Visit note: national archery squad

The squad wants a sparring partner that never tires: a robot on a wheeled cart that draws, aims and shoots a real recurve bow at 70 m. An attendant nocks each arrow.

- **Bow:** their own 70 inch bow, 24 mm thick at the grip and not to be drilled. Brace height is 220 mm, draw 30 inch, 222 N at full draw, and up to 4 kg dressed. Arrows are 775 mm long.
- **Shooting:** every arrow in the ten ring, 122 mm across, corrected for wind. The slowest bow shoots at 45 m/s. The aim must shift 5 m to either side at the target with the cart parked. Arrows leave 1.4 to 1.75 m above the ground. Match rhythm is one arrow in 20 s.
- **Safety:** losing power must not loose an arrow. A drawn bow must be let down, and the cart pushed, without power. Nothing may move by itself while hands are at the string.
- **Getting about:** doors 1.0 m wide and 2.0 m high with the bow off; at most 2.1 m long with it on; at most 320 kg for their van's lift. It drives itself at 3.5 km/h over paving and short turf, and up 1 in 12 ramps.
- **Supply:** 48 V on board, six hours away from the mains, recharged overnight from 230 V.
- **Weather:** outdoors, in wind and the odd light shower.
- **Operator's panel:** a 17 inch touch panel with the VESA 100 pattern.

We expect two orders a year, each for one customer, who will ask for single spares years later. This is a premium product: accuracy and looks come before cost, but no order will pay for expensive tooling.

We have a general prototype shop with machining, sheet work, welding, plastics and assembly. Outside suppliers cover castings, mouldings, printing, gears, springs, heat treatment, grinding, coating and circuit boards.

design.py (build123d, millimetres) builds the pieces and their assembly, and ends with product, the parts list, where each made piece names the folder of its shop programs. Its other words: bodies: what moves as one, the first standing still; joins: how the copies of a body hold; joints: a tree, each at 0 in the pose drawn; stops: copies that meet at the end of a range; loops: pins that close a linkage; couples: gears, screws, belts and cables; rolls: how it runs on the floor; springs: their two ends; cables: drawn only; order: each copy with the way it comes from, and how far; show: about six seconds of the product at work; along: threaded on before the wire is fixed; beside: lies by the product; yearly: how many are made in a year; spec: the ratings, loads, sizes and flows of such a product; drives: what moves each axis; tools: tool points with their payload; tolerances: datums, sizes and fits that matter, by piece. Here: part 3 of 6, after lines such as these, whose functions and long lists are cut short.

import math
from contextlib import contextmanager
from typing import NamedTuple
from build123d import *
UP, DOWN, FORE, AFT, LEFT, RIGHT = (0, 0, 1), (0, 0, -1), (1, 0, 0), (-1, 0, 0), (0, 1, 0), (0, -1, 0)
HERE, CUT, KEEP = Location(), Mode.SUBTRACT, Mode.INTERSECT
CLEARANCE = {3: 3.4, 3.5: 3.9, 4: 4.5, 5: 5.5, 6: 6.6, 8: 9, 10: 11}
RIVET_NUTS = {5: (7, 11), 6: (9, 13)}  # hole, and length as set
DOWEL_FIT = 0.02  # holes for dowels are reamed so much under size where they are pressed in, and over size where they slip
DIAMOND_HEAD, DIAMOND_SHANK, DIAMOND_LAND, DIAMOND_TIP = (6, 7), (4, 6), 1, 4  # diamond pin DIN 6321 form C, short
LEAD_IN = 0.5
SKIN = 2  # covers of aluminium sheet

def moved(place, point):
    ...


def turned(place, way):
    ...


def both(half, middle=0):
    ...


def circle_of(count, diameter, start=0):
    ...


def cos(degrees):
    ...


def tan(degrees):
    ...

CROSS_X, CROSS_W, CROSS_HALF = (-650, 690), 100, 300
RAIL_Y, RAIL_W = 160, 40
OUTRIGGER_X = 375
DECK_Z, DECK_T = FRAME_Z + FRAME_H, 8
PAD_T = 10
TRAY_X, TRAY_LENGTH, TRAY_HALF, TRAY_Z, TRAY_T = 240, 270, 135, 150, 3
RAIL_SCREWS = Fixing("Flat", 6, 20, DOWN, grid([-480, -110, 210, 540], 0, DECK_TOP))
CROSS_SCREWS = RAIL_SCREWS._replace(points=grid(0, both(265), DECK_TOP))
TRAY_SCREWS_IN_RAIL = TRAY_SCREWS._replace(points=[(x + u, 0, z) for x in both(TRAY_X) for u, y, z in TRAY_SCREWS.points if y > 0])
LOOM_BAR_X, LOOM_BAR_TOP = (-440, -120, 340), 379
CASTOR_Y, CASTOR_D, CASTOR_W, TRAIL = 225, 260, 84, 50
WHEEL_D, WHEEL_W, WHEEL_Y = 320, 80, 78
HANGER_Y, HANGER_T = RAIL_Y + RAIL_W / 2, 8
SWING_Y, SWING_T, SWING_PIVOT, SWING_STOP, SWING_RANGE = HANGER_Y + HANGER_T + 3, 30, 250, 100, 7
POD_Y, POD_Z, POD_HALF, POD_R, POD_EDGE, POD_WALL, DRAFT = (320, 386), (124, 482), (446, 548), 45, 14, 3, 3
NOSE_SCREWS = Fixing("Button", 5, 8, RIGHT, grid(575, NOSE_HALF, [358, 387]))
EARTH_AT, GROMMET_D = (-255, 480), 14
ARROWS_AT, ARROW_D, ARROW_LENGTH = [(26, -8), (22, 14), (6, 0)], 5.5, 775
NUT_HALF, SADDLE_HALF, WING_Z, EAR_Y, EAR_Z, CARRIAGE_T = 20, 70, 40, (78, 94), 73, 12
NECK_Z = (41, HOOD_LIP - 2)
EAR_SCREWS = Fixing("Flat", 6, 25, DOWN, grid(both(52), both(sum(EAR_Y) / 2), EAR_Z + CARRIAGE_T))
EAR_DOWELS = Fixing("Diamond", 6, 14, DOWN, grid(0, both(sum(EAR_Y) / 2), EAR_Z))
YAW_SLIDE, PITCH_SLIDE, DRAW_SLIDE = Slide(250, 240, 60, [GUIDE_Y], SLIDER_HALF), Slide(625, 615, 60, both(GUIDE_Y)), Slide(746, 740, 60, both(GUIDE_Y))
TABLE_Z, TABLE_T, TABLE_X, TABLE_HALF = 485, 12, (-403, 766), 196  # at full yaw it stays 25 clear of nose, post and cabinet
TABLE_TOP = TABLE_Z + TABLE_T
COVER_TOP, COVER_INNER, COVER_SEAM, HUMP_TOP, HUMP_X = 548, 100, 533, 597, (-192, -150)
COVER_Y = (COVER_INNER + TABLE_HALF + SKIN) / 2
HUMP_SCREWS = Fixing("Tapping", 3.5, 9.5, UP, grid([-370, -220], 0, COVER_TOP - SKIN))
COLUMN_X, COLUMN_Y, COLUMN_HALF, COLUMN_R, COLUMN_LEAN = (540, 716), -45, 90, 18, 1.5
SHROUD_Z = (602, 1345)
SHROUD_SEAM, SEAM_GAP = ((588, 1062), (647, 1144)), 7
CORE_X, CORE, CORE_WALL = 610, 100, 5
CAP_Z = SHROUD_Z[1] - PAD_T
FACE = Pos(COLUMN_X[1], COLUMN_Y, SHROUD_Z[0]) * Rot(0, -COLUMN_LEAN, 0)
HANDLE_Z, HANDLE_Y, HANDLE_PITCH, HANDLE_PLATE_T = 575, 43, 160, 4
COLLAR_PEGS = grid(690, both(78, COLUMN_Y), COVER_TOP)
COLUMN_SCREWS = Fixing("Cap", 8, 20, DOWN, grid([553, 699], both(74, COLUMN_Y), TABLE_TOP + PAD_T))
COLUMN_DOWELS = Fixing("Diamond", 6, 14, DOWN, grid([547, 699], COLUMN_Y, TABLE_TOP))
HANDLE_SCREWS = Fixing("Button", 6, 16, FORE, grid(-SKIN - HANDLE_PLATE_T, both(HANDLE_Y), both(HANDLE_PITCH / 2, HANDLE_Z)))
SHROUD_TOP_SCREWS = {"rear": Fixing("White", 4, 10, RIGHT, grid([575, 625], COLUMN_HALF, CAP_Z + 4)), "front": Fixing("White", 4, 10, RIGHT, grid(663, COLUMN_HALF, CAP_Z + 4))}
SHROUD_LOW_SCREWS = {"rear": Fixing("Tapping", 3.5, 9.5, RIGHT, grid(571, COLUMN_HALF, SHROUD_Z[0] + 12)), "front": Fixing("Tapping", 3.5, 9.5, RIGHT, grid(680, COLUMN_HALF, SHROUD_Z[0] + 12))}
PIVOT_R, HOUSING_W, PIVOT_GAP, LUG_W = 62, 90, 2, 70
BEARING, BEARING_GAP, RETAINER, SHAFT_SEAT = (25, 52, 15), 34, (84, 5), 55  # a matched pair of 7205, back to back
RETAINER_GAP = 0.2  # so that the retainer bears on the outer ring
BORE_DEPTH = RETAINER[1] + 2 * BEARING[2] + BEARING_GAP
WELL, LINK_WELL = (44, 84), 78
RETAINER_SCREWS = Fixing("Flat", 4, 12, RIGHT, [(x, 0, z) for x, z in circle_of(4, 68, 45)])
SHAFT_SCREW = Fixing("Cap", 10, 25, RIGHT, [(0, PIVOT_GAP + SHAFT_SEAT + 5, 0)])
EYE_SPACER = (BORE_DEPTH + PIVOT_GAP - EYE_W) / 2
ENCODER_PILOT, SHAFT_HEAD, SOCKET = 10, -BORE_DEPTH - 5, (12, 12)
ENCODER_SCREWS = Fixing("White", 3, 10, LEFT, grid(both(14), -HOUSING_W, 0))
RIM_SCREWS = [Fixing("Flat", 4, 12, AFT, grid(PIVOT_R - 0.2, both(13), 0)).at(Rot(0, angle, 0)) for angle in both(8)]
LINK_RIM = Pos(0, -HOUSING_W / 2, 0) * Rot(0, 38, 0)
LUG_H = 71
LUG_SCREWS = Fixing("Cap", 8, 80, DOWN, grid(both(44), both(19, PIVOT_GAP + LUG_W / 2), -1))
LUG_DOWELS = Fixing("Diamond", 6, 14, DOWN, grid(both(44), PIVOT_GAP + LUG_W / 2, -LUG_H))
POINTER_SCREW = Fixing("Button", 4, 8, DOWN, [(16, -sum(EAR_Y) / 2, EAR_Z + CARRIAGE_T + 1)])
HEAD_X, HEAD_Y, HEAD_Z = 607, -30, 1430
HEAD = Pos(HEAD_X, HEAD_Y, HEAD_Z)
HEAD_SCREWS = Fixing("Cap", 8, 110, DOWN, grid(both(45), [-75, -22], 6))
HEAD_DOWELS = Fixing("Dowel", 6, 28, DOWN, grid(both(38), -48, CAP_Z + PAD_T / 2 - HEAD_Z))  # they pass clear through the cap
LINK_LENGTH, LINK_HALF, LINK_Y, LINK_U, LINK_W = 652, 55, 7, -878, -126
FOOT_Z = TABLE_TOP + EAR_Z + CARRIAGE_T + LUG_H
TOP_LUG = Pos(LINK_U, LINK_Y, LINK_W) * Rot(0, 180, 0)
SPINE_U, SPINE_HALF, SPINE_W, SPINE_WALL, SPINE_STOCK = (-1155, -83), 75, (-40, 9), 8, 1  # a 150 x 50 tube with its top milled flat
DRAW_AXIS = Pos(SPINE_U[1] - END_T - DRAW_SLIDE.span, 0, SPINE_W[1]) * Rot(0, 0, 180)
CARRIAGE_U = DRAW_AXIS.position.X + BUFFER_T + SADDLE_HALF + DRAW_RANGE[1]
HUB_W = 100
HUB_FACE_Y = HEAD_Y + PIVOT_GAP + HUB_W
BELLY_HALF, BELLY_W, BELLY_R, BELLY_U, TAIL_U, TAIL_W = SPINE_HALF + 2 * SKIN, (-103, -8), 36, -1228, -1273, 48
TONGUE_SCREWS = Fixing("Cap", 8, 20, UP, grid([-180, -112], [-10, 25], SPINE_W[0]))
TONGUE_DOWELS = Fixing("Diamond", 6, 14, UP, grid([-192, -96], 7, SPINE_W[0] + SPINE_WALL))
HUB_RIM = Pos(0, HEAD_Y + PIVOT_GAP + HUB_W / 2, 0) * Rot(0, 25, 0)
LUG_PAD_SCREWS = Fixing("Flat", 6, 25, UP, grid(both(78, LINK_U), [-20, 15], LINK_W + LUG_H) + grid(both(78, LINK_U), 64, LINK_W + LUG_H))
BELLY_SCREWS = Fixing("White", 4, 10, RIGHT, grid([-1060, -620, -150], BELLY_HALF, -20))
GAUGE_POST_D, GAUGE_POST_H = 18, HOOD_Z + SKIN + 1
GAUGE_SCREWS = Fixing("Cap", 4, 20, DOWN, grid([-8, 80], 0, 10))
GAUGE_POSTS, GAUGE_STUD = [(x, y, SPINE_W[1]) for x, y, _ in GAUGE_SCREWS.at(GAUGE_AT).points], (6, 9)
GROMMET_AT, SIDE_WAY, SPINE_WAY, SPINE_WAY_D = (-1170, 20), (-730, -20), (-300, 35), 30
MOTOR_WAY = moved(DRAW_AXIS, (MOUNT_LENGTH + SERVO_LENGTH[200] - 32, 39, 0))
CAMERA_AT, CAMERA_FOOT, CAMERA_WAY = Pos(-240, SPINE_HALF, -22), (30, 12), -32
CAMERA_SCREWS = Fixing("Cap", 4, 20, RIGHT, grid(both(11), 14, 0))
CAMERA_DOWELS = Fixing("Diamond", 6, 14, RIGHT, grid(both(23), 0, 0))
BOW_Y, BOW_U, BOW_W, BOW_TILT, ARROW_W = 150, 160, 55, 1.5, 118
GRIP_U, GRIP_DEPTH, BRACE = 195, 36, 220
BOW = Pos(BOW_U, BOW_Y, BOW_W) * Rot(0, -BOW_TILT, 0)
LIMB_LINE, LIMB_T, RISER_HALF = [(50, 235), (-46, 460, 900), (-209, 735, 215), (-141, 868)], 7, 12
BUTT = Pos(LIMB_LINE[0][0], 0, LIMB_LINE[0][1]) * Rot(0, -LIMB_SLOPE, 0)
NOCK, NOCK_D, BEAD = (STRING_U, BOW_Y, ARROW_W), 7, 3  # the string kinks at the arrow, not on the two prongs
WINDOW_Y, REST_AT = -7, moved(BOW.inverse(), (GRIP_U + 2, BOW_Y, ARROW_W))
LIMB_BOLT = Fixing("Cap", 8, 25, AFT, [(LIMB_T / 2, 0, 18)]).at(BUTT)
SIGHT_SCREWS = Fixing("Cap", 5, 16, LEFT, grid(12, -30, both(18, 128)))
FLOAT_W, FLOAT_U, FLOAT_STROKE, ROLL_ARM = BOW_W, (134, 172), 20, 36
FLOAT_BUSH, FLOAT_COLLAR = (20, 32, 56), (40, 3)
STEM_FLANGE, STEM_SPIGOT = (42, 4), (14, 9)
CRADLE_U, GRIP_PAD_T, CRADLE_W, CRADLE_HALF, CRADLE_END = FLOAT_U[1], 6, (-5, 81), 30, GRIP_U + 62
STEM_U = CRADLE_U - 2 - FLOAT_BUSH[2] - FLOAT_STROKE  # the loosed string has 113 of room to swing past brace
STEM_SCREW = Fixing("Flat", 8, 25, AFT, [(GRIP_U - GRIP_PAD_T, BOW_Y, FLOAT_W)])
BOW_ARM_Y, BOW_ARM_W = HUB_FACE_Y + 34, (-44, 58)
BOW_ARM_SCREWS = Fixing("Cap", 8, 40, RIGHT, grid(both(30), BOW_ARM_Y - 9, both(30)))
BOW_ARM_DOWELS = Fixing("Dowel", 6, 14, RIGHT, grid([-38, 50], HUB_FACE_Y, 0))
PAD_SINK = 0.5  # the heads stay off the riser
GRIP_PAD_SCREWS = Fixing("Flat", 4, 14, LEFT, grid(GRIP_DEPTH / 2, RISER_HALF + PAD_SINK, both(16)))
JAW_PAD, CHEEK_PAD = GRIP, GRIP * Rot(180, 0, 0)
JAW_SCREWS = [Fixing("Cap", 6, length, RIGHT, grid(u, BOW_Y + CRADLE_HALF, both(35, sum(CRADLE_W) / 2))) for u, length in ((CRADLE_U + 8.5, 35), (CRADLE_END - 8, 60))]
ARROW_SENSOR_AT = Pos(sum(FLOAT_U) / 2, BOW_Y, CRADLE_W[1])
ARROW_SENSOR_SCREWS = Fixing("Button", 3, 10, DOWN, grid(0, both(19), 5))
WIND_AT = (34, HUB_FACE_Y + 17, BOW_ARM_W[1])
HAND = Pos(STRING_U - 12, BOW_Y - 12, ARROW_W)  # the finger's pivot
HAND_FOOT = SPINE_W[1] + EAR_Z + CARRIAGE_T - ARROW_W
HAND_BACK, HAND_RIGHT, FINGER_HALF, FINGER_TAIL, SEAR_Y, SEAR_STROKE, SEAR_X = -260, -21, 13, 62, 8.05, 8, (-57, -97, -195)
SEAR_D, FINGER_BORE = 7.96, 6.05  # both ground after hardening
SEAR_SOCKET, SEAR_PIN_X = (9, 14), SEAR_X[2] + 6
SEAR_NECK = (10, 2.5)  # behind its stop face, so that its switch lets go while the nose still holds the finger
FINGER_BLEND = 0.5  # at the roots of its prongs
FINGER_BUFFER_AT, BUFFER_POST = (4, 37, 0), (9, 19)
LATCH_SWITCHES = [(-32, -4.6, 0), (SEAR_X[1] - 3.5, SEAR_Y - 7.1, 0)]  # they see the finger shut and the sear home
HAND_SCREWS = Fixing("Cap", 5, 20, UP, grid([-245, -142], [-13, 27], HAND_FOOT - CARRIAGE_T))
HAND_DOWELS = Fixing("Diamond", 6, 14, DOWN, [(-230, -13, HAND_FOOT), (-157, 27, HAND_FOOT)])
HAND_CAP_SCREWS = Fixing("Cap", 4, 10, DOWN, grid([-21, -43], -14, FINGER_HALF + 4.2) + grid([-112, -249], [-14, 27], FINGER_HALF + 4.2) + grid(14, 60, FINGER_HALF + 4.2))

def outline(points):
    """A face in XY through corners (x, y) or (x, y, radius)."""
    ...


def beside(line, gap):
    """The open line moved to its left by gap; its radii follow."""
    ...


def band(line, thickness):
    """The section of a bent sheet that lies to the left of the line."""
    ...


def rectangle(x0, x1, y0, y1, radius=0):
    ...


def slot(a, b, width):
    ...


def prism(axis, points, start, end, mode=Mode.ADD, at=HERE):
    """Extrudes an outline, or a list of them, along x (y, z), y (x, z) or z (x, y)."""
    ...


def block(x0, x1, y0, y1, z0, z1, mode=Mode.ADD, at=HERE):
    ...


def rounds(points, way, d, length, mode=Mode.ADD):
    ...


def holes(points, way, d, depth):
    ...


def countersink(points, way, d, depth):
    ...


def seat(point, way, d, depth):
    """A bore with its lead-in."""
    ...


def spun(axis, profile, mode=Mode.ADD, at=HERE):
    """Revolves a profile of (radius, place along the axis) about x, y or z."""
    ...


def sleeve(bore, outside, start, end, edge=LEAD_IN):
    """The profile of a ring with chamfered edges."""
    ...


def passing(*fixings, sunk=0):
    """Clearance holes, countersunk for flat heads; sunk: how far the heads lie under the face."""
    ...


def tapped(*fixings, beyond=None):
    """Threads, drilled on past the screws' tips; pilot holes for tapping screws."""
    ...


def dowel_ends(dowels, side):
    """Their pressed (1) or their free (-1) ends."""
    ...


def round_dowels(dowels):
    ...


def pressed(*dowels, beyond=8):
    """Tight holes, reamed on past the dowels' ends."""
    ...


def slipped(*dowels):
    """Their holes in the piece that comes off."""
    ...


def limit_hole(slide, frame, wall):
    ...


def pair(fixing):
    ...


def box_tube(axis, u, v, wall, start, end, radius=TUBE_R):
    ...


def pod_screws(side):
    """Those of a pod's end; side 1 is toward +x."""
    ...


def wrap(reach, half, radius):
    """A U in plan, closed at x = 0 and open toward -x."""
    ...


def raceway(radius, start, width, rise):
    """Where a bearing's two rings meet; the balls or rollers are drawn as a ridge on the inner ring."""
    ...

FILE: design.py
def hump(side):
    """The raised rear end of a table cover; its window looks at the slide."""
    half, x, wall = TABLE_HALF + SKIN - COVER_Y, TABLE_X[0], 2.5
    with BuildPart() as p:
        prism("y", [(x - 4, TABLE_Z + 4), (x - 0.3, TABLE_Z + 4), (x - 0.3, COVER_TOP), (HUMP_X[1], COVER_TOP), (HUMP_X[0], HUMP_TOP, 20), (x - 4, HUMP_TOP, 8)], *both(half))
        fillet([e for e in p.edges() if abs(e.center().Y) > half - 0.1 and e.center().Z > COVER_TOP + 1], 4)
        prism("y", [(x + wall, COVER_TOP), (HUMP_X[1] - 8, COVER_TOP), (HUMP_X[0] - 2, HUMP_TOP - wall, 18), (x + wall, HUMP_TOP - wall, 5)], *both(half - wall), CUT)
        rounds([(u, 0, COVER_TOP) for u, _, _ in HUMP_SCREWS.points], UP, 10, HUMP_TOP - COVER_TOP - 1)
        prism("y", rectangle(x + 15, -235, 558, 580, 5), *sorted((-side * half, -side * (half - 6))), CUT)
        tapped(HUMP_SCREWS)
    return p.part


def make_left_hump():
    return hump(1)


def make_right_hump():
    return hump(-1)


def make_hump_lens():
    with BuildPart() as p:
        prism("y", rectangle(TABLE_X[0] + 8, -228, 552, 586, 5), 0, 3)
    return p.part


# ---------------------------------------------------------------- column
def make_column_core():
    with BuildPart() as p:
        box_tube("z", both(CORE / 2, CORE_X), both(CORE / 2, COLUMN_Y), CORE_WALL, TABLE_TOP + PAD_T, CAP_Z - PAD_T, 0)
    return p.part


def make_column_foot(stock=0):
    """Foot and top are milled parallel, and reamed for their dowels, after welding."""
    low, high = TABLE_TOP - stock, TABLE_TOP + PAD_T
    with BuildPart() as p:
        prism("z", rectangle(538, 714, *both(COLUMN_HALF, COLUMN_Y), 12), low, high)
        prism("z", rectangle(*both(38, CORE_X), *both(40, COLUMN_Y + 2), 12), low, high, CUT)
        if not stock:
            passing(COLUMN_SCREWS)
            slipped(COLUMN_DOWELS)
    return p.part


def loom_ways(start, end):
    """The cables' way up into the beam, and the way of the head encoder's lead."""
    prism("z", rectangle(576, 622, -27, -1, 10), start, end, CUT)
    holes((HEAD_X, HEAD_Y - 40, start), UP, 14, end - start)


def make_column_top(stock=0):
    with BuildPart() as p:
        prism("z", rectangle(550, 668, -118, 13, 12), CAP_Z - PAD_T, CAP_Z + stock)
        loom_ways(CAP_Z - PAD_T, CAP_Z + stock)
        if not stock:
            tapped(HEAD_SCREWS.at(HEAD))
            pressed(HEAD_DOWELS.at(HEAD))
    return p.part


def column_front(z):
    return COLUMN_X[1] - (z - SHROUD_Z[0]) * tan(COLUMN_LEAN)


def column_plan(inset, z):
    return rectangle(COLUMN_X[0] + inset, column_front(z) - inset, *both(COLUMN_HALF - inset, COLUMN_Y), COLUMN_R - inset)


def make_column_cap():
    with BuildPart() as p:
        prism("z", column_plan(SKIN, SHROUD_Z[1]), CAP_Z, SHROUD_Z[1])
        loom_ways(CAP_Z, SHROUD_Z[1])
        passing(HEAD_SCREWS.at(HEAD))
        holes(dowel_ends(HEAD_DOWELS.at(HEAD), -1), DOWN, CLEARANCE[HEAD_DOWELS.d], HEAD_DOWELS.length)
        tapped(*(g.at(Pos(0, COLUMN_Y, 0)) for f in SHROUD_TOP_SCREWS.values() for g in pair(f)), beyond=4)
    return p.part


def make_collar():
    top = SHROUD_Z[0] + 24
    with BuildPart() as p:
        prism("z", column_plan(SKIN + 0.1, top), COVER_TOP, top)
        prism("z", column_plan(SKIN + 4, top), COVER_TOP, top, CUT)
        rounds(COLLAR_PEGS, UP, 14, 12)
        rounds(COLLAR_PEGS, DOWN, 8, 5)  # they hold the shrouds' foot in the front cover
        for fixing in (g.at(Pos(0, COLUMN_Y, 0)) for f in SHROUD_LOW_SCREWS.values() for g in pair(f)):
            rounds(tuple(Vector(fixing.points[0]) + Vector(fixing.way) * 4), fixing.way, 10, 7)
            tapped(fixing)
    return p.part


def seam_line(shift):
    (x0, z0), (x1, z1) = SHROUD_SEAM
    return beside([(x1, SHROUD_Z[1]), (x1, z1, 20), (x0, z0, 20), (x0, SHROUD_Z[0])], shift)


def make_front_shroud():
    with BuildPart() as p:
        prism("z", band(wrap(170, COLUMN_HALF, COLUMN_R), SKIN), -20, 780, at=FACE)
        prism("y", seam_line(SEAM_GAP / 2) + [(800, SHROUD_Z[0]), (800, SHROUD_Z[1])], -200, 200, KEEP)
        passing(HANDLE_SCREWS.at(FACE), *(g.at(Pos(0, COLUMN_Y, 0)) for f in (SHROUD_TOP_SCREWS, SHROUD_LOW_SCREWS) for g in pair(f["front"])))
    return p.part


def make_handle_plate():  # spreads a pull on the handles to the shroud's bends
    with BuildPart() as p:
        prism("x", rectangle(*both(COLUMN_HALF - COLUMN_R - 2), *both(HANDLE_PITCH / 2 + 20, HANDLE_Z), 8), -SKIN - HANDLE_PLATE_T, -SKIN)
        prism("x", rectangle(-25, 25, *both(60, HANDLE_Z), 15), -SKIN - HANDLE_PLATE_T, -SKIN, CUT)
        passing(HANDLE_SCREWS)
    return p.part


def make_rear_shroud():
    with BuildPart() as p:
        prism("z", band(wrap(130, COLUMN_HALF, COLUMN_R), SKIN), *SHROUD_Z, at=Pos(COLUMN_X[0], COLUMN_Y, 0) * Rot(0, 0, 180))
        prism("y", seam_line(-SEAM_GAP / 2) + [(500, SHROUD_Z[0]), (500, SHROUD_Z[1])], -200, 200, KEEP)
        passing(*(g.at(Pos(0, COLUMN_Y, 0)) for f in (SHROUD_TOP_SCREWS, SHROUD_LOW_SCREWS) for g in pair(f["rear"])))
    return p.part


def make_seam_strip():
    with BuildPart() as p:
        prism("y", seam_line(14) + seam_line(-14)[::-1], 0, SKIN)
        block(500, 800, -5, 5, SHROUD_Z[0] + 25, CAP_Z - 1, KEEP)
    return p.part


# ---------------------------------------------------------------- pivots, head and link
def pivot_housing(at=HERE, depth=WELL[1]):
    """The seats of one bearing cartridge."""
    mouth, way, recess = at.position, turned(at, RIGHT), RETAINER[1] + RETAINER_GAP
    holes(mouth, way, RETAINER[0], recess)
    seat(moved(at, (0, -recess, 0)), way, BEARING[1], BORE_DEPTH - recess)
    holes(mouth, way, WELL[0], depth)
    tapped(RETAINER_SCREWS.at(at))


def pivot_eye(width, at=HERE):
    """The seat of a pivot shaft, and the well of its end screw."""
    seat(moved(at, (0, PIVOT_GAP, 0)), LEFT, BEARING[0], width)
    holes(moved(at, (0, PIVOT_GAP + SHAFT_SEAT, 0)), LEFT, 40, width)


def rim_holes(at):
    """Four threads for accessories in a round end; countersunk screws close them."""
    for fixing in (f.at(at) for f in RIM_SCREWS):
        countersink([tuple(Vector(p) - Vector(fixing.way) * 0.5) for p in fixing.points], fixing.way, 10.2, 3.2)
        tapped(fixing)


def arch(foot):
    return [(-PIVOT_R, -foot), (PIVOT_R, -foot), (PIVOT_R, PIVOT_R, PIVOT_R), (-PIVOT_R, PIVOT_R, PIVOT_R)]


def make_head():
    foot = HEAD_Z - SHROUD_Z[1]
    with BuildPart() as p:
        prism("y", arch(foot), -HOUSING_W, 0)
        pivot_housing()
        holes((0, -78, -foot), UP, 10.5, foot - 12)  # the encoder's lead
        prism("z", slot((0, -78), (0, -40), 13), -foot, -foot + 8, CUT)
        holes((0, 0, 0), RIGHT, ENCODER_PILOT + DOWEL_FIT, HOUSING_W)
        passing(ENCODER_SCREWS)
        passing(HEAD_SCREWS, sunk=PIVOT_R)
        slipped(HEAD_DOWELS)
    return p.part


def make_lug():
    with BuildPart() as p:
        prism("y", arch(LUG_H), PIVOT_GAP, PIVOT_GAP + LUG_W)
        pivot_eye(LUG_W)
        passing(LUG_SCREWS, sunk=PIVOT_R + 1)
        slipped(LUG_DOWELS)
    return p.part


def make_link():
    ends, neck = (0, LINK_LENGTH), math.sqrt(PIVOT_R ** 2 - LINK_HALF ** 2)
    with BuildPart() as p:
        with BuildSketch(Plane.XZ) as side:
            with Locations(*((0, z) for z in ends)):
                Circle(PIVOT_R)
            with Locations((0, LINK_LENGTH / 2)):
                Rectangle(2 * LINK_HALF, LINK_LENGTH)
            fillet([v for v in side.vertices() if abs(abs(v.X) - LINK_HALF) < 0.01], 40)
        extrude(amount=HOUSING_W)
        for z in ends:
            pivot_housing(Pos(0, 0, z), LINK_WELL)
            holes((0, 0, z), RIGHT, 8, HOUSING_W)  # for a screw that jacks the cartridge out
        bay = (LINK_LENGTH - 4 * neck) / 3
        prism("y", [rectangle(*both(LINK_HALF - 7), 2 * neck + bay * k + 4, 2 * neck + bay * (k + 1) - 4, 14) for k in range(3)], 8 - HOUSING_W, 0, CUT)
        prism("y", [slot((x, 80), (x, LINK_LENGTH - 80), 5) for x in (-36, 0, 36)], -HOUSING_W, 2 - HOUSING_W, CUT)
        for x in both(LINK_HALF):
            prism("x", [slot((y, 80), (y, LINK_LENGTH - 80), 5) for y in both(22, -HOUSING_W / 2)], x - 2, x + 2, CUT)
        rim_holes(LINK_RIM)
    return p.part


def make_pivot_shaft():
    end, r = PIVOT_GAP + SHAFT_SEAT - 1, BEARING[0] / 2 - 0.005
    with BuildPart() as p:
        spun("y", [(0, SHAFT_HEAD), (15, SHAFT_HEAD), (15.5, SHAFT_HEAD + LEAD_IN), (15.5, -BORE_DEPTH), (r, -BORE_DEPTH), (r, end - 1), (r - 1, end), (0, end)])
        holes((0, SHAFT_HEAD, 0), LEFT, *SOCKET)  # centres the encoder's magnet
        tapped(SHAFT_SCREW)
    return p.part


def ring(bore, outside, length, stock=0):
    """A plain ring from y = 0 on, with grinding stock on both faces."""
    with BuildPart() as p:
        spun("y", sleeve(bore, outside, -stock, length + stock, LEAD_IN + stock))
    return p.part


def make_inner_spacer(stock=0):
    """Ground to one length with its outer spacer, side by side on the chuck, so that the matched bearings keep their preload."""
    return ring(BEARING[0] + 0.2, 32, BEARING_GAP, stock)


def make_outer_spacer(stock=0):
    return ring(45, BEARING[1] - 0.2, BEARING_GAP, stock)


def make_eye_spacer():
    return ring(BEARING[0] + 0.2, 32, EYE_SPACER)


def make_distance_ring():
    return ring(BEARING[0] + 0.2, 32, RETAINER[1] + PIVOT_GAP)


def make_shaft_washer():
    return ring(CLEARANCE[10], 36, 5)


def make_retainer():
    with BuildPart() as p:
        spun("y", sleeve(WELL[0], RETAINER[0] - 0.4, -RETAINER[1], 0))
        passing(RETAINER_SCREWS)
    return p.part


def make_link_disc():
    y = -HOUSING_W
    with BuildPart() as p:
        spun("y", [(0, y - 7), (41, y - 7), (43, y - 4), (50, y - 4), (52, y - 2), (52, y), (3.2, y), (3.2, y + 7), (2.5, y + 8), (0, y + 8)])
    return p.part


def make_encoder():
    """Its pilot centres it in the head, and two screws beside the chip clock it."""
    with BuildPart() as p:
        rounds((0, -WELL[1], 0), LEFT, 38, 8)
        rounds((0, -WELL[1], 0), RIGHT, ENCODER_PILOT, HOUSING_W - WELL[1])
        tapped(ENCODER_SCREWS, beyond=2)
    return p.part


def make_encoder_magnet():
    """The magnet lies in the face of a brass carrier, clear of the steel shaft; they are drawn as one"""
    r = SOCKET[0] / 2 - 0.015
    with BuildPart() as p:
        spun("y", [(0, -1.5), (8, -1.5), (8, 0), (r, 0), (r, 6.5), (r - LEAD_IN, 7), (0, 7)], at=Pos(0, SHAFT_HEAD, 0))
    return p.part

def make_foot_plate():
    lug = Pos(0, LINK_Y, FOOT_Z - TABLE_TOP)
    with BuildPart() as p:
        prism("z", rectangle(*both(SADDLE_HALF), *both(EAR_Y[1] + 3), 8), EAR_Z, EAR_Z + CARRIAGE_T)
        passing(EAR_SCREWS)
        slipped(EAR_DOWELS)
        tapped(LUG_SCREWS.at(lug), POINTER_SCREW)
        pressed(LUG_DOWELS.at(lug))
    return p.part


def make_foot_pointer():
    (x, y, top), edge = POINTER_SCREW.points[0], -EAR_Y[1] - 4.5
    with BuildPart() as p:
        prism("x", band([(y + 8, top), (edge, top, 2), (edge, EAR_Z - 4)], 1), *both(10, x))
        passing(POINTER_SCREW)
    return p.part


# ---------------------------------------------------------------- beam
def spine_tube():
    with BuildPart() as p:
        box_tube("x", both(SPINE_HALF), (SPINE_W[0], SPINE_W[1] + SPINE_STOCK), SPINE_WALL, *SPINE_U, 0)
    return p.part


def make_spine():
    """The slide's seat and its dowel holes are cut in one set-up, and stay bare."""
    tube = spine_tube()
    with BuildPart() as p:
        add(tube)
        block(*SPINE_U, *both(SPINE_HALF), *SPINE_W, KEEP)
        holes((SIDE_WAY[0], SPINE_HALF, SIDE_WAY[1]), RIGHT, GROMMET_D, 2 * SPINE_WALL)
        holes([(SPINE_WAY[0], y, SPINE_W[0]) for y in both(SPINE_WAY[1])], UP, SPINE_WAY_D, 2 * SPINE_WALL)
        holes(MOTOR_WAY, DOWN, SPINE_WAY_D, 2 * SPINE_WALL)
        holes(GAUGE_POSTS, DOWN, *GAUGE_STUD)
        passing(TONGUE_SCREWS)
        slipped(TONGUE_DOWELS)
        tapped(LUG_PAD_SCREWS, *pair(BELLY_SCREWS), CAMERA_SCREWS.at(CAMERA_AT), *(f.at(DRAW_AXIS) for f in DRAW_SLIDE.seat_screws()))
        pressed(CAMERA_DOWELS.at(CAMERA_AT), *(f.at(DRAW_AXIS) for f in DRAW_SLIDE.seat_dowels()))
        limit_hole(DRAW_SLIDE, DRAW_AXIS, SPINE_WALL)
    return p.part


def make_hub():
    y, low, high = HEAD_Y + PIVOT_GAP, SPINE_W[0] + SPINE_WALL, SPINE_W[1] + SPINE_STOCK - SPINE_WALL - 0.3
    with BuildPart() as p:
        with BuildSketch(Plane.XZ.offset(-y)) as side:
            Circle(PIVOT_R)
            add(outline([(0, low), (0, high), (-197, high), (-200, high - 3), (-200, low + 3), (-197, low)]))
            fillet([v for v in side.vertices() if -PIVOT_R - 1 < v.X < -40], 12)
        extrude(amount=-70)
        rounds((0, y, 0), LEFT, 2 * PIVOT_R, HUB_W)
        pivot_eye(HUB_W, Pos(0, HEAD_Y, 0))
        tapped(TONGUE_SCREWS, BOW_ARM_SCREWS)
        pressed(TONGUE_DOWELS, BOW_ARM_DOWELS)
        rim_holes(HUB_RIM)
    return p.part


def make_lug_pad():
    with BuildPart() as p:
        prism("z", rectangle(*both(92, LINK_U), -34, SPINE_HALF, 8), LINK_W + LUG_H, SPINE_W[0])
        passing(LUG_PAD_SCREWS)
        tapped(LUG_SCREWS.at(TOP_LUG))
        pressed(LUG_DOWELS.at(TOP_LUG))
    return p.part


def camera_notch(low, high):
    """The camera's foot passes the covers without touching them."""
    prism("y", rectangle(*both(CAMERA_FOOT[0] + 3), low, high, 2), -1, 3 * SKIN, CUT, at=CAMERA_AT)


SLOT_W = SPINE_W[1] + NECK_Z[0] - 2


def make_slot_strip():
    with BuildPart() as p:
        prism("y", rectangle(-1150, SPINE_U[1] - 3, -32, SLOT_W, 2), SPINE_HALF, SPINE_HALF + SKIN)
        holes((SIDE_WAY[0], SPINE_HALF, SIDE_WAY[1]), LEFT, GROMMET_D, SKIN)
        camera_notch(-30, CAMERA_FOOT[1] + 1)
        passing(BELLY_SCREWS)
    return p.part


def make_slot_trim():
    """The light edge along the slot."""
    with BuildPart() as p:
        prism("y", rectangle(-1105, SPINE_U[1] - 3, SLOT_W - 7, SLOT_W, 2), 0, SKIN)
    return p.part


def belly_line(inset=0):
    return beside([(-BELLY_HALF, TAIL_W), (-BELLY_HALF, BELLY_W[0], BELLY_R), (BELLY_HALF, BELLY_W[0], BELLY_R), (BELLY_HALF, TAIL_W)], inset)


def beam_cover(side):
    """The left (1) or right (-1) half of the beam's belly; the halves meet underneath."""
    with BuildPart() as p:
        prism("x", band(belly_line(), SKIN), BELLY_U, -80)
        block(TAIL_U, 0, side * 0.25, side * 100, -120, 120, KEEP)
        prism("y", [(BELLY_U, -120), (-112, -120), (-112, -40, 50), (-88, BELLY_W[1]), (-1098, BELLY_W[1], 20), (-1149, TAIL_W, 20), (BELLY_U, TAIL_W)], -100, 100, KEEP)
        prism("y", rectangle(*both(69, LINK_U), -130, -52, 3), -100, 100, CUT)
        holes((GROMMET_AT[0], -BELLY_HALF, GROMMET_AT[1]), LEFT, GROMMET_D, SKIN)
        holes([(SIDE_WAY[0], BELLY_HALF, SIDE_WAY[1]), moved(CAMERA_AT, (0, 2 * SKIN, CAMERA_WAY))], RIGHT, GROMMET_D, SKIN)
        camera_notch(-CAMERA_FOOT[1] - 2, 30)
        passing(*pair(BELLY_SCREWS))
    return p.part


def make_left_belly():
    return beam_cover(1)


def make_right_belly():
    return beam_cover(-1)


def make_tail_plug():
    back = lambda inset: [(BELLY_U + 20, BELLY_W[0] + inset), (BELLY_U + 20, TAIL_W + 1), (TAIL_U + inset, TAIL_W + 1), (TAIL_U + 30 + inset, BELLY_W[0] + inset, 14)]
    with BuildPart() as room:
        prism("x", belly_line(SKIN + 3), TAIL_U, BELLY_U + 20)
        prism("y", back(3), -100, 100, KEEP)
    with BuildPart() as p:
        prism("x", belly_line(), TAIL_U, BELLY_U)
        prism("x", belly_line(SKIN + 0.15), BELLY_U, BELLY_U + 12)
        prism("y", back(0)[1:3] + [(TAIL_U + 33, BELLY_W[0] - 1, 14), (BELLY_U + 20, BELLY_W[0] - 1)], -100, 100, KEEP)
        add(room.part, mode=CUT)
    return p.part


def grommet(d, wall):
    r, bore = d / 2, d / 2 - 3.8
    with BuildPart() as p:
        spun("z", [(bore, -wall - 3), (r + 1.5, -wall - 3), (r + 1.5, -wall), (r, -wall), (r, 0), (r + 4, 0), (r + 2, 5), (bore, 6)])
    return p.part


def make_inclinometer():
    with BuildPart() as p:
        prism("y", rectangle(-100, 100, 0, 62, 4), -18, 18)
        prism("y", rectangle(-72, 76, 8, 54, 2), -18, -16, CUT)
        passing(GAUGE_SCREWS, sunk=62)
    return p.part


def make_gauge_post():
    """Carries the inclinometer on the spine, free of the hood."""
    (d, run), r, top = GAUGE_STUD, GAUGE_POST_D / 2, GAUGE_POST_H
    with BuildPart() as p:
        spun("z", [(0, -run), (d / 2 - 0.7, -run), (d / 2, 0.7 - run), (d / 2, -1.5), (d / 2 - 0.7, -1.5), (d / 2 - 0.7, 0), (r - LEAD_IN, 0), (r, LEAD_IN), (r, top - LEAD_IN), (r - LEAD_IN, top), (0, top)])
        holes((0, 0, top), DOWN, GAUGE_SCREWS.d, 15)
    return p.part


def make_inclinometer_face():
    with BuildPart() as p:
        prism("y", rectangle(-72, 76, 8, 54, 2), -18.5, -16)
    return p.part


def make_camera():
    half, high = CAMERA_FOOT
    with BuildPart() as p:
        block(-half, half, 0, 14, -high, high)
        block(-half, half, 5, 14, -92, high)
        prism("x", rectangle(5, 41, -128, -88, 4), -32, 25)
        rounds((25, 23, -108), FORE, 28, 22)
        passing(CAMERA_SCREWS)
        slipped(CAMERA_DOWELS)
    return p.part


# ---------------------------------------------------------------- release
HAND_ON_CARRIAGE = Pos(-CARRIAGE_U, 0, -SPINE_W[1]) * HAND


def make_hand_plate():
    with BuildPart() as p:
        prism("z", rectangle(*both(SADDLE_HALF), -EAR_Y[1] - 3, HAND_ON_CARRIAGE.position.Y + 36, 8), EAR_Z, EAR_Z + CARRIAGE_T)
        passing(EAR_SCREWS, HAND_SCREWS.at(HAND_ON_CARRIAGE))
        slipped(EAR_DOWELS)
        pressed(HAND_DOWELS.at(HAND_ON_CARRIAGE))
    return p.part


HAND_PLAN = [(HAND_BACK, HAND_RIGHT, 4), (BUFFER_POST[0], HAND_RIGHT, 6), (BUFFER_POST[0], 20, 9), (BUFFER_POST[1], 28, 2), (BUFFER_POST[1], 71, 4), (-30, 71, 40), (-66, 35, 10), (HAND_BACK, 35, 4)]


def make_hand():
    top, wall, post = FINGER_HALF + 0.2, -FINGER_TAIL - 2, BUFFER_POST[0]
    with BuildPart() as p:
        prism("z", HAND_PLAN, HAND_FOOT, top)
        room = [(30, -40), (-10, -40), (-10, -13), (-14, -4), (wall + 12, -4), (wall + 12, -13, 5), (wall, -13, 5), (wall, 27, 20), (-26, 65, 34), (post, 65, 5), (post, 29), (30, 29)]
        prism("z", room, -top, top, CUT)  # it shuts in the tail's whole swing, and leaves a wall on which the finger closes and a post for its buffer
        prism("z", rectangle(HAND_BACK + 20, SEAR_X[1], *both(11, SEAR_Y), 5), -11, top, CUT)
        holes((-FINGER_TAIL, SEAR_Y, 0), AFT, 8, 80)
        holes((HAND_BACK, SEAR_Y, 0), FORE, 16, 25)
        holes(FINGER_BUFFER_AT, FORE, 10, BUFFER_POST[1])
        holes([(x, HAND_RIGHT, z) for x, _, z in LATCH_SWITCHES], LEFT, 5, -HAND_RIGHT)
        holes((0, 0, 0), DOWN, 6 - DOWEL_FIT, -HAND_FOOT)
        tapped(HAND_SCREWS, HAND_CAP_SCREWS)
        slipped(HAND_DOWELS)
    return p.part


def make_hand_cap():
    with BuildPart() as p:
        prism("z", HAND_PLAN, FINGER_HALF + 0.2, FINGER_HALF + 4.2)
        holes((0, 0, 0), UP, 6, 20)
        passing(HAND_CAP_SCREWS)
    return p.part


def make_finger(bore=FINGER_BORE, blend=FINGER_BLEND):
    """Two prongs, rounded for the string's sake, with the arrow's nock and both nocking points between them.
    The ramp at the tail's end pushes the sear back as the finger is shut."""
    prong, root, tip = (14, 20), 8, 19
    with BuildPart() as waste:
        block(-10, 30, root, 30, -20, 20)
        prism("y", [rectangle(*prong, *both(3, z), 2.5) for z in both(FINGER_HALF - 3)], root, 30, CUT)
        if blend:
            fillet([e for wire in waste.faces().sort_by(Axis.Y)[0].inner_wires() for e in wire.edges()], blend)
    with BuildPart() as p:
        prism("z", [(-FINGER_TAIL, 3), (6 - FINGER_TAIL, -4, 1), (-11, -4, 5), (-5, -8, 5), (14, -8, 6), (prong[1], 0, 8), (prong[1], tip, 2.5), (prong[0], tip, 2.5), (prong[0], root + 1), (prong[0] - 1, root), (-4, root, 6), (-12, 4, 6), (-FINGER_TAIL, 4, 0.5)], *both(FINGER_HALF))
        add(waste.part, mode=CUT)
        holes((0, 0, -FINGER_HALF), UP, bore, 2 * FINGER_HALF)
    return p.part


def make_sear(d=SEAR_D, cross_hole=True):
    """Only its nose is guided. The plunger lies loose in its socket and pulls on a cross pin, so that their bores need not be in line."""
    tip, front, end = SEAR_X
    neck, edge = SEAR_NECK[0] / 2, front - SEAR_NECK[1]
    with BuildPart() as p:
        spun("x", [(0, tip), (d / 2 - 0.5, tip), (d / 2, tip - 0.5), (d / 2, front), (neck, front), (neck, edge), (6, edge), (6.5, edge - LEAD_IN), (6.5, end + LEAD_IN), (6, end), (0, end)])
        holes((end, 0, 0), FORE, *SEAR_SOCKET)
        if cross_hole:
            holes((SEAR_PIN_X, 0, -7), UP, 3 - DOWEL_FIT, 14)
    return p.part


def make_solenoid():
    with BuildPart() as p:
        spun("x", [(4.05, HAND_BACK + 20), (8, HAND_BACK + 20), (8, HAND_BACK), (19, HAND_BACK, 2), (19, HAND_BACK - 120, 3), (0, HAND_BACK - 120), (0, HAND_BACK - 60), (4.05, HAND_BACK - 60)])
    return p.part


def make_plunger():
    tip, end = SEAR_PIN_X + 5, HAND_BACK - 60 + SEAR_STROKE
    with BuildPart() as p:
        spun("x", [(0, tip), (3.5, tip), (4, tip - LEAD_IN), (4, end), (0, end)])
        holes((SEAR_PIN_X - 0.25, 0, -4), UP, 3.5, 8)
    return p.part


def make_finger_buffer():
    """It takes the finger's 2 J at under 6 m/s without a rebound."""
    with BuildPart() as p:
        spun("z", [(0, 0), (4, 0, 1), (4, 4), (5, 4), (5, 42), (4, 42), (4, 46), (0, 46)])
    return p.part


SPRINGS = {  # wire, outside, active coils, free and fitted length
    "Sear spring": (0.9, 11.5, 11, 58, SEAR_X[2] - HAND_BACK - 20),
    "Float spring": (2.4, 39, 3, 55, FLOAT_U[0] - FLOAT_COLLAR[1] - STEM_U),
}


def spring(name):
    wire, outside, _, _, fitted = SPRINGS[name]
    with BuildPart() as p:
        rounds((0, 0, 0), UP, outside, fitted)
        holes((0, 0, 0), UP, outside - 2 * wire, fitted)
    return p.part


def make_sear_spring():
    return spring("Sear spring")


def make_float_spring():
    return spring("Float spring")


# ---------------------------------------------------------------- bow and its mount
def make_bow_arm():
    (low, high), top = BOW_ARM_W, CRADLE_W[1]
    with BuildPart() as p:
        prism("y", [(-46, low, 10), (60, low, 20), (FLOAT_U[1], -4, 6), (FLOAT_U[1], top, 2), (110, top, 20), (70, high, 20), (-46, high, 20)], HUB_FACE_Y, BOW_ARM_Y)
        prism("y", [(66, -22, 11), (120, -2, 11), (120, 58, 11), (66, 36, 11)], HUB_FACE_Y, BOW_ARM_Y, CUT)
        prism("y", rectangle(*FLOAT_U, 2, top, 2), BOW_ARM_Y, BOW_Y + 26)
        holes((FLOAT_U[0], BOW_Y, FLOAT_W), FORE, FLOAT_BUSH[1] + DOWEL_FIT, FLOAT_U[1])
        prism("x", slot(*((BOW_Y, w) for w in both(1, FLOAT_W - ROLL_ARM)), 12), *FLOAT_U, CUT)  # it holds the roll pin sideways only, whatever its distance from the stem
        holes(WIND_AT, DOWN, 12, 20)
        passing(BOW_ARM_SCREWS, sunk=9)
        slipped(BOW_ARM_DOWELS)
        tapped(ARROW_SENSOR_SCREWS.at(ARROW_SENSOR_AT))
    return p.part


def make_float_bush():
    """Its balls are left off"""
    (bore, outside, length), (collar, thick), back = FLOAT_BUSH, FLOAT_COLLAR, STEM_U + FLOAT_STROKE
    with BuildPart() as p:
        spun("x", sleeve(bore + 0.04, outside - 0.01, back, back + length))
        spun("x", rectangle(outside / 2 - 1, collar / 2, FLOAT_U[0] - thick, FLOAT_U[0]))
    return p.part


def make_float_stem(stock=0):
    """Hardened and ground for the bush's balls; its spigot centres it in the cradle."""
    r, flange, back, spigot, end = FLOAT_BUSH[0] / 2 + stock, STEM_FLANGE[0] / 2, STEM_U - STEM_FLANGE[1], STEM_SPIGOT[0] / 2 - 0.01 + stock, CRADLE_U + STEM_SPIGOT[1] - 1
    with BuildPart() as p:
        spun("x", [(0, back), (flange - 1.5, back), (flange, back + 1.5), (flange, STEM_U), (r, STEM_U, 0.5), (r, CRADLE_U - LEAD_IN), (r - LEAD_IN, CRADLE_U), (spigot, CRADLE_U), (spigot, end - LEAD_IN), (spigot - LEAD_IN, end), (0, end)])
        tapped(STEM_SCREW.at(Pos(0, -BOW_Y, -FLOAT_W)))
    return p.part


def make_arrow_sensor():
    with BuildPart() as p:
        prism("z", rectangle(-8, 8, -24, 24, 3), 0, 5)
        passing(ARROW_SENSOR_SCREWS)
    return p.part


def make_cradle():
    """The back and the fixed cheek of the grip's clamp. The back ends 3 short of the jaw, so that the screws squeeze the pads on the riser."""
    near, cheek, far, back = BOW_Y - CRADLE_HALF, BOW_Y - RISER_HALF - GRIP_PAD_T, BOW_Y + RISER_HALF + GRIP_PAD_T - 3, GRIP_U - GRIP_PAD_T
    with BuildPart() as p:
        prism("z", [(CRADLE_U, near, 6), (CRADLE_END, near, 3), (CRADLE_END, cheek, 1), (back, cheek, 7), (back, far, 1), (CRADLE_U, far, 1)], *CRADLE_W)
        holes((CRADLE_U, BOW_Y, FLOAT_W), FORE, *STEM_SPIGOT)
        holes((CRADLE_U, BOW_Y, FLOAT_W - ROLL_ARM), FORE, 8, back - CRADLE_U)
        passing(STEM_SCREW)
        tapped(*JAW_SCREWS, GRIP_PAD_SCREWS.at(CHEEK_PAD))
    return p.part


def make_jaw():
    """Its screws pass behind and ahead of the grip, so the riser needs no holes."""
    with BuildPart() as p:
        prism("y", rectangle(CRADLE_U + 1, CRADLE_END, *CRADLE_W, 6), BOW_Y + RISER_HALF + GRIP_PAD_T, BOW_Y + CRADLE_HALF)
        passing(*JAW_SCREWS)
        tapped(GRIP_PAD_SCREWS.at(JAW_PAD))
    return p.part


def make_roll_pin():
    """Its cone brings the bow upright as it comes home; once the bow has jumped forward, the thin end lets it roll."""
    with BuildPart() as p:
        spun("x", [(0, 16), (3.5, 16), (3.98, 15.5), (3.98, 0), (5.98, 0), (5.98, -6), (4, -12), (4, -31.5), (3.5, -32), (0, -32)])
    return p.part


def make_grip_pad():
    """A pair is milled for each make of riser, to its throat without the hand grip."""
    outer = RISER_HALF + GRIP_PAD_T
    with BuildPart() as p:
        prism("z", [(-GRIP_PAD_T, 1), (0, 1), (0, RISER_HALF, 3.5), (GRIP_DEPTH, RISER_HALF, 1), (GRIP_DEPTH, outer, 1), (-GRIP_PAD_T, outer, 7.5)], -28, 28)
        passing(GRIP_PAD_SCREWS, sunk=PAD_SINK)
    return p.part


def make_riser():
    on_butt = lambda along, back: (lambda q: (q[0], q[2]))(moved(BUTT, (-LIMB_T / 2 - back, 0, along)))
    upper = [on_butt(-8, 0), on_butt(98, 0), (*on_butt(98, 26), 6), (*on_butt(10, 48), 60)]
    lower = [(q[0], -q[1], *q[2:]) for q in upper]
    throat, ends = BOW.inverse() * Pos(GRIP_U, BOW_Y, BOW_W), (30, -66)
    grip = [moved(throat, (0, 0, h))[::2] for h in ends]
    with BuildPart() as p:
        prism("y", [(52, -150, 200), (72, -60, 150), (74, 55, 80), (40, 150, 200), *upper, (-8, 130, 150), *grip, (-4, -160, 150), *lower[::-1]], *both(RISER_HALF))
        with BuildPart(mode=Mode.PRIVATE) as window:
            add(p.part.moved(Pos(0, -8, 0)))
            block(-60, 90, -30, 0, 32, 205, KEEP)
        add(window.part)
        prism("x", [(WINDOW_Y, 42), (20, 42), (20, 215), (WINDOW_Y, 190)], -60, 90, CUT)
        for side in both(1):  # the grip's back is rounded
            prism("z", [(-6, side * 6), (0, side * 8), (4.5, side * RISER_HALF), (-6, side * RISER_HALF)], *ends[::-1], CUT, at=throat)
        prism("y", [slot(a, b, 16) for a, b in (((44, -92), (36, -118)), ((28, -146), (24, -172)), ((22, -200), (21, -216)), ((18, 178), (20, 205)), ((39, 82), (35, 92)))], -30, 30, CUT)
        tapped(LIMB_BOLT, LIMB_BOLT.at(Rot(180, 0, 0)), SIGHT_SCREWS, beyond=3)
    return p.part


def make_arrow_rest():
    """About the arrow's axis: a pad on the riser's window, a button at the arrow's side and an arm under it."""
    with BuildPart() as p:
        prism("y", rectangle(-12, 14, -12, 8, 3), WINDOW_Y, WINDOW_Y + 1.5)
        rounds((0, WINDOW_Y, 0), LEFT, 5, -WINDOW_Y - ARROW_D / 2)
        prism("z", slot((-8, WINDOW_Y + 1), (4, 4), 1.5), -ARROW_D / 2 - 1.5, -ARROW_D / 2)
    return p.part


def make_limb():
    with BuildPart() as p:
        prism("y", band(beside(LIMB_LINE, -LIMB_T / 2), LIMB_T), -25, 25)
        prism("x", [(-19, 220), (19, 220), (21, 440), (15, 720), (6, 880), (-6, 880), (-15, 720), (-21, 440)], -200, 80, KEEP)
        passing(LIMB_BOLT)
    return p.part


def make_sight():
    h = 128
    with BuildPart() as p:
        block(-2, 26, -30, -20, h - 26, h + 26)
        block(-62, 190, -29, -21, h - 7, h + 7)
        block(148, 162, -36, -21, h - 88, h + 58)
        rounds((155, -21, h + 12), LEFT, 5, 15)
        rounds((149, 0, h + 12), FORE, 14, 12)
        holes((149, 0, h + 12), FORE, 10, 12)
        passing(SIGHT_SCREWS)
    return p.part


def make_nocking_point():
    """Two knots, and the serving between them on which the nock clips."""
    half = [(1.35, NOCK_D / 2), (2.25, NOCK_D / 2, 0.3), (2.25, NOCK_D / 2 + BEAD, 0.3), (1, NOCK_D / 2 + BEAD)]
    with BuildPart() as p:
        spun("z", half + [(q[0], -q[1], *q[2:]) for q in half[::-1]])
    return p.part


def make_wind_sensor():
    with BuildPart() as p:
        spun("z", [(0, -12), (6, -12), (6, 0), (10, 0), (10, 8), (23, 12), (23, 46), (5, 46), (5, 56), (23, 56), (23, 66, 4), (0, 66)])
    return p.part


# ---------------------------------------------------------------- standard parts
def screw(kind, d, length):
    """From the face that bears on the work, with the shank toward -z."""
    head = {3: 5.5, 3.5: 6.6, 4: 7, 5: 8.5, 6: 10, 8: 13, 10: 16}[d] / 2
    shank = [(0, -length), (0.4 * d, -length), (d / 2, 0.1 * d - length)]
    with BuildPart() as p:
        if kind == "Flat":
            spun("z", shank + [(d / 2, -0.62 * d), (1.12 * d, 0), (0, 0)])
            top = 0
        elif kind == "Cap":
            spun("z", shank + [(d / 2, 0), (head, 0), (head, 0.9 * d), (head - 0.1 * d, d), (0, d)])
            top = d
        else:
            rim = 5.25 if d == 6 else 0.95 * d
            top = (0.83 if kind == "Tapping" else 0.55) * d
            spun("z", shank + [(d / 2, 0), (rim, 0), (rim, 0.15 * top), (0.75 * rim, 0.7 * top), (0.42 * rim, top), (0, top)])
        prism("z", circle_of(6, (0.9 if kind == "Cap" else 0.68) * d), top - 0.4 * d, top, CUT)
    return p.part


def shoulder_screw(d, length, thread, thread_length):
    """From under the head, with the shank toward -z."""
    with BuildPart() as p:
        spun("z", [(0, -length - thread_length), (thread / 2, -length - thread_length), (thread / 2, -length), (d / 2 - 0.02, -length), (d / 2 - 0.02, 0), (0.75 * d, 0), (0.75 * d, 0.7 * d), (0, 0.7 * d)])
        prism("z", circle_of(6, 0.58 * d), 0.3 * d, 0.7 * d, CUT)
    return p.part


def dowel(d, length):
    with BuildPart() as p:
        spun("z", [(0, 0), (0.4 * d, 0), (d / 2, 0.1 * d), (d / 2, length - 0.1 * d), (0.4 * d, length), (0, length)])
    return p.part


def make_diamond_pin():
    """From its shoulder, with the shank toward -z. Its two lands face along x."""
    (d, height), (shank, length) = DIAMOND_HEAD, DIAMOND_SHANK
    corner = math.sqrt(d ** 2 - DIAMOND_LAND ** 2) / 2 + DIAMOND_LAND / 2 / tan(30)
    with BuildPart() as p:
        spun("z", [(0, 0), (d / 2, 0), (d / 2, height - DIAMOND_TIP), (d / 2 - DIAMOND_TIP * tan(15), height), (0, height)])
        prism("z", [(corner, 0), (0, corner * tan(30)), (-corner, 0), (0, -corner * tan(30))], 0, height, KEEP)
        spun("z", [(0, -length), (0.4 * shank, -length), (shank / 2, 0.3 * shank - length), (shank / 2, 0), (0, 0)])
    return p.part


def pivot_bearing(rim, parting, width=BEARING[2]):
    """One ring of a 7205 or 2205, between two diameters."""
    with BuildPart() as p:
        spun("z", [(rim / 2, width), (rim / 2, 0), *raceway(parting / 2, 0, width, 5)])
    return p.part


def nut():
    """M4, with a captive toothed washer."""
    with BuildPart() as p:
        prism("z", circle_of(6, 7 / cos(30)), 0, 3.2)
        prism("z", [circle_of(16, 9 - 1.2 * (k % 2))[k] for k in range(16)], 0, 0.5)
        holes((0, 0, 0), UP, 4, 3.2)
    return p.part


def hex_nut(d, flats, height, insert=0):
    """With or without a nylon insert."""
    with BuildPart() as p:
        prism("z", circle_of(6, flats / cos(30)), 0, height)
        if insert:
            rounds((0, 0, height), UP, flats - 1, insert)
        holes((0, 0, 0), UP, d, height + insert)
    return p.part


def rivet_nut(d):
    """Flush with the wall at z = 0. Its countersunk rim, and the bulge that setting raises behind the wall, are left off"""
    hole, length = RIVET_NUTS[d]
    with BuildPart() as p:
        spun("z", [(d / 2, -length), (hole / 2, -length), (hole / 2, 0), (d / 2 + 0.3, 0), (d / 2 + 0.3, -4), (d / 2, -4)])
    return p.part


def plain(bore, outside, start, end):
    """A bearing ring, standoff or buffer along z."""
    with BuildPart() as p:
        spun("z", [(bore / 2, start), (outside / 2, start), (outside / 2, end), (bore / 2, end)])
    return p.part


# ---------------------------------------------------------------- order of assembly
# Every thread in metal, but those of the earth, gets medium threadlocker. Plain pivots and the sear are greased.
PLACES, BODIES, JOINS, STEPS, SCREWS = {}, {"base": []}, [], [[]], {}
JOINTS, STOPS, COUPLES, DRIVES, SPRING_ENDS = [], [], [], [], []
ALONG_X, ALONG_Y, AGAINST_Y, HALF_TURN = Rot(0, 90, 0), Rot(-90, 0, 0), Rot(90, 0, 0), Rot(0, 0, 180)  # z turned to +x, +y and -y


def copy(piece, body, place=HERE):
    """Sets a copy of a piece on a body, and gives its name."""
    PLACES.setdefault(piece, []).append(place)
    name = f"{piece}-{len(PLACES[piece])}"
    BODIES.setdefault(body, []).append(name)
    return name


def step(names, way=UP, travel=250, frame=HERE):
    STEPS[-1].append({"put": list(names), "from": turned(frame, way), "travel": travel})
    return names


def put(piece, body, place=HERE, way=UP, travel=250, frame=HERE):
    return step([copy(piece, body, frame * place)], way, travel, frame)[0]


def fasten(body, *fixings, frame=HERE, lead=2):
    for f in (g.at(frame) for g in fixings):
        piece = f"{f.kind} screw {'' if f.kind == 'Tapping' else 'M'}{f.d}x{f.length}"
        SCREWS[piece] = f[:3]
        back = tuple(-Vector(f.way))
        step([copy(piece, body, Plane(p, z_dir=back).location) for p in f.points], back, f.length + lead)


@contextmanager
def aside(name, way=UP, travel=250, frame=HERE):
    """What is put inside is built on the bench, and then comes in as one."""
    STEPS.append([])
    yield
    steps = STEPS.pop()
    STEPS[-1].append({"group": name, "steps": steps})
    step(["@" + name], way, travel, frame)


def join(how, one, *others):
    JOINS.extend([one, other, how] for other in others)


def joint(name, kind, on, moves, at, axis, frame=HERE, **more):
    JOINTS.append({"name": name, "type": kind, "on": on, "moves": moves, "at": moved(frame, at), "axis": turned(frame, axis), **more})


def stops(name, ends, one, other):
    STOPS.extend({"joint": name, "at": end, "between": [one, other]} for end in ends)


def sprung(name, frame, start, end):
    SPRING_ENDS.append({"copy": name, "from": [start[0], moved(frame, start[1])], "to": [end[0], moved(frame, end[1])]})


def set_nuts(host, grip, *fixings, frame=HERE):
    """Rivet nuts in the host's wall, for screws that first pass through grip."""
    for f in (g.at(frame) for g in fixings):
        back = -Vector(f.way)
        join("crimp", host, *step([copy(f"Rivet nut M{f.d}", "base", Plane(Vector(p) - back * grip, z_dir=back).location) for p in f.points], tuple(back), 16))


def set_dowels(host, body, *dowels, frame=HERE):
    for f in (g.at(frame) for g in dowels):
        back = -Vector(f.way)
        pins = [copy(f"Dowel {f.d}x{f.length}", body, Plane(p, z_dir=f.way).location) for p in dowel_ends(round_dowels(f), -1)]
        if f.kind == "Diamond":  # down to its shoulder, with its lands square to the line between the two
            first, second = map(Vector, f.points)
            pins.append(copy("Diamond pin", body, Plane(second, x_dir=back.cross(second - first), z_dir=back).location))
        join("press", host, *step(pins, tuple(back), f.length + 2))


def set_grommet(host, piece, body, place, frame=HERE):
    join("snap", host, put(piece, body, place, turned(place, UP), 30, frame))


def weld_frame():
    """MIG fillets, in a jig; the rivet nuts are set once the frame is coated."""
    rails, nuts = [put("Long rail", "base", Pos(0, y, 0)) for y in both(RAIL_Y)], []
    for x in LOOM_BAR_X:
        join("weld", put("Loom bar", "base", Pos(x, 0, 0)), *rails)
    for x, way in zip(CROSS_X, (AFT, FORE)):
        beam = put("Cross beam", "base", Pos(x, 0, 0), way)
        join("weld", beam, *rails, *(put("Castor pad", "base", Pos(x, y, 0), DOWN) for y in both(CASTOR_Y)))
        nuts.append((beam, DECK_T, [CROSS_SCREWS], Pos(x, 0, 0)))
    flip = Pos(0, 0, sum(z for _, _, z in NOSE_SCREWS.points)) * Rot(180, 0, 0)
    join("weld", beam, put("Nose bracket", "base", HERE, LEFT), put("Nose bracket", "base", flip, RIGHT))
    for rail_copy, frame, y in zip(rails, (HALF_TURN, HERE), (-HANGER_Y - HANGER_T, HANGER_Y)):
        hanger = put("Drive hanger", "base", Pos(0, y, 0), turned(frame, LEFT))
        join("weld", hanger, rail_copy, put("Swing stub", "base", Pos(SWING_PIVOT, 0, 0), RIGHT, 60, swing_frame(math.copysign(1, y))))
        along = Pos(0, math.copysign(RAIL_Y, y), 0)
        nuts += [(rail_copy, DECK_T, [RAIL_SCREWS], along), (rail_copy, TRAY_T, [TRAY_SCREWS_IN_RAIL], along)]
        for side, name in zip(both(1), ("Pod bracket B", "Pod bracket A")):
            outrigger = put("Outrigger", "base", Pos(side * OUTRIGGER_X, 0, 0), LEFT, frame=frame)
            bracket = put(name, "base", HERE, LEFT, frame=frame)
            join("weld", outrigger, rail_copy, bracket)
            nuts.append((bracket, POD_WALL, pod_screws(side), frame))
    for host, grip, fixings, frame in nuts:
        set_nuts(host, grip, *fixings, frame=frame)


def swing_frame(sign):
    return Pos(0, sign * SWING_Y, WHEEL_D / 2) * Rot(90 - sign * 90, 0, 0)
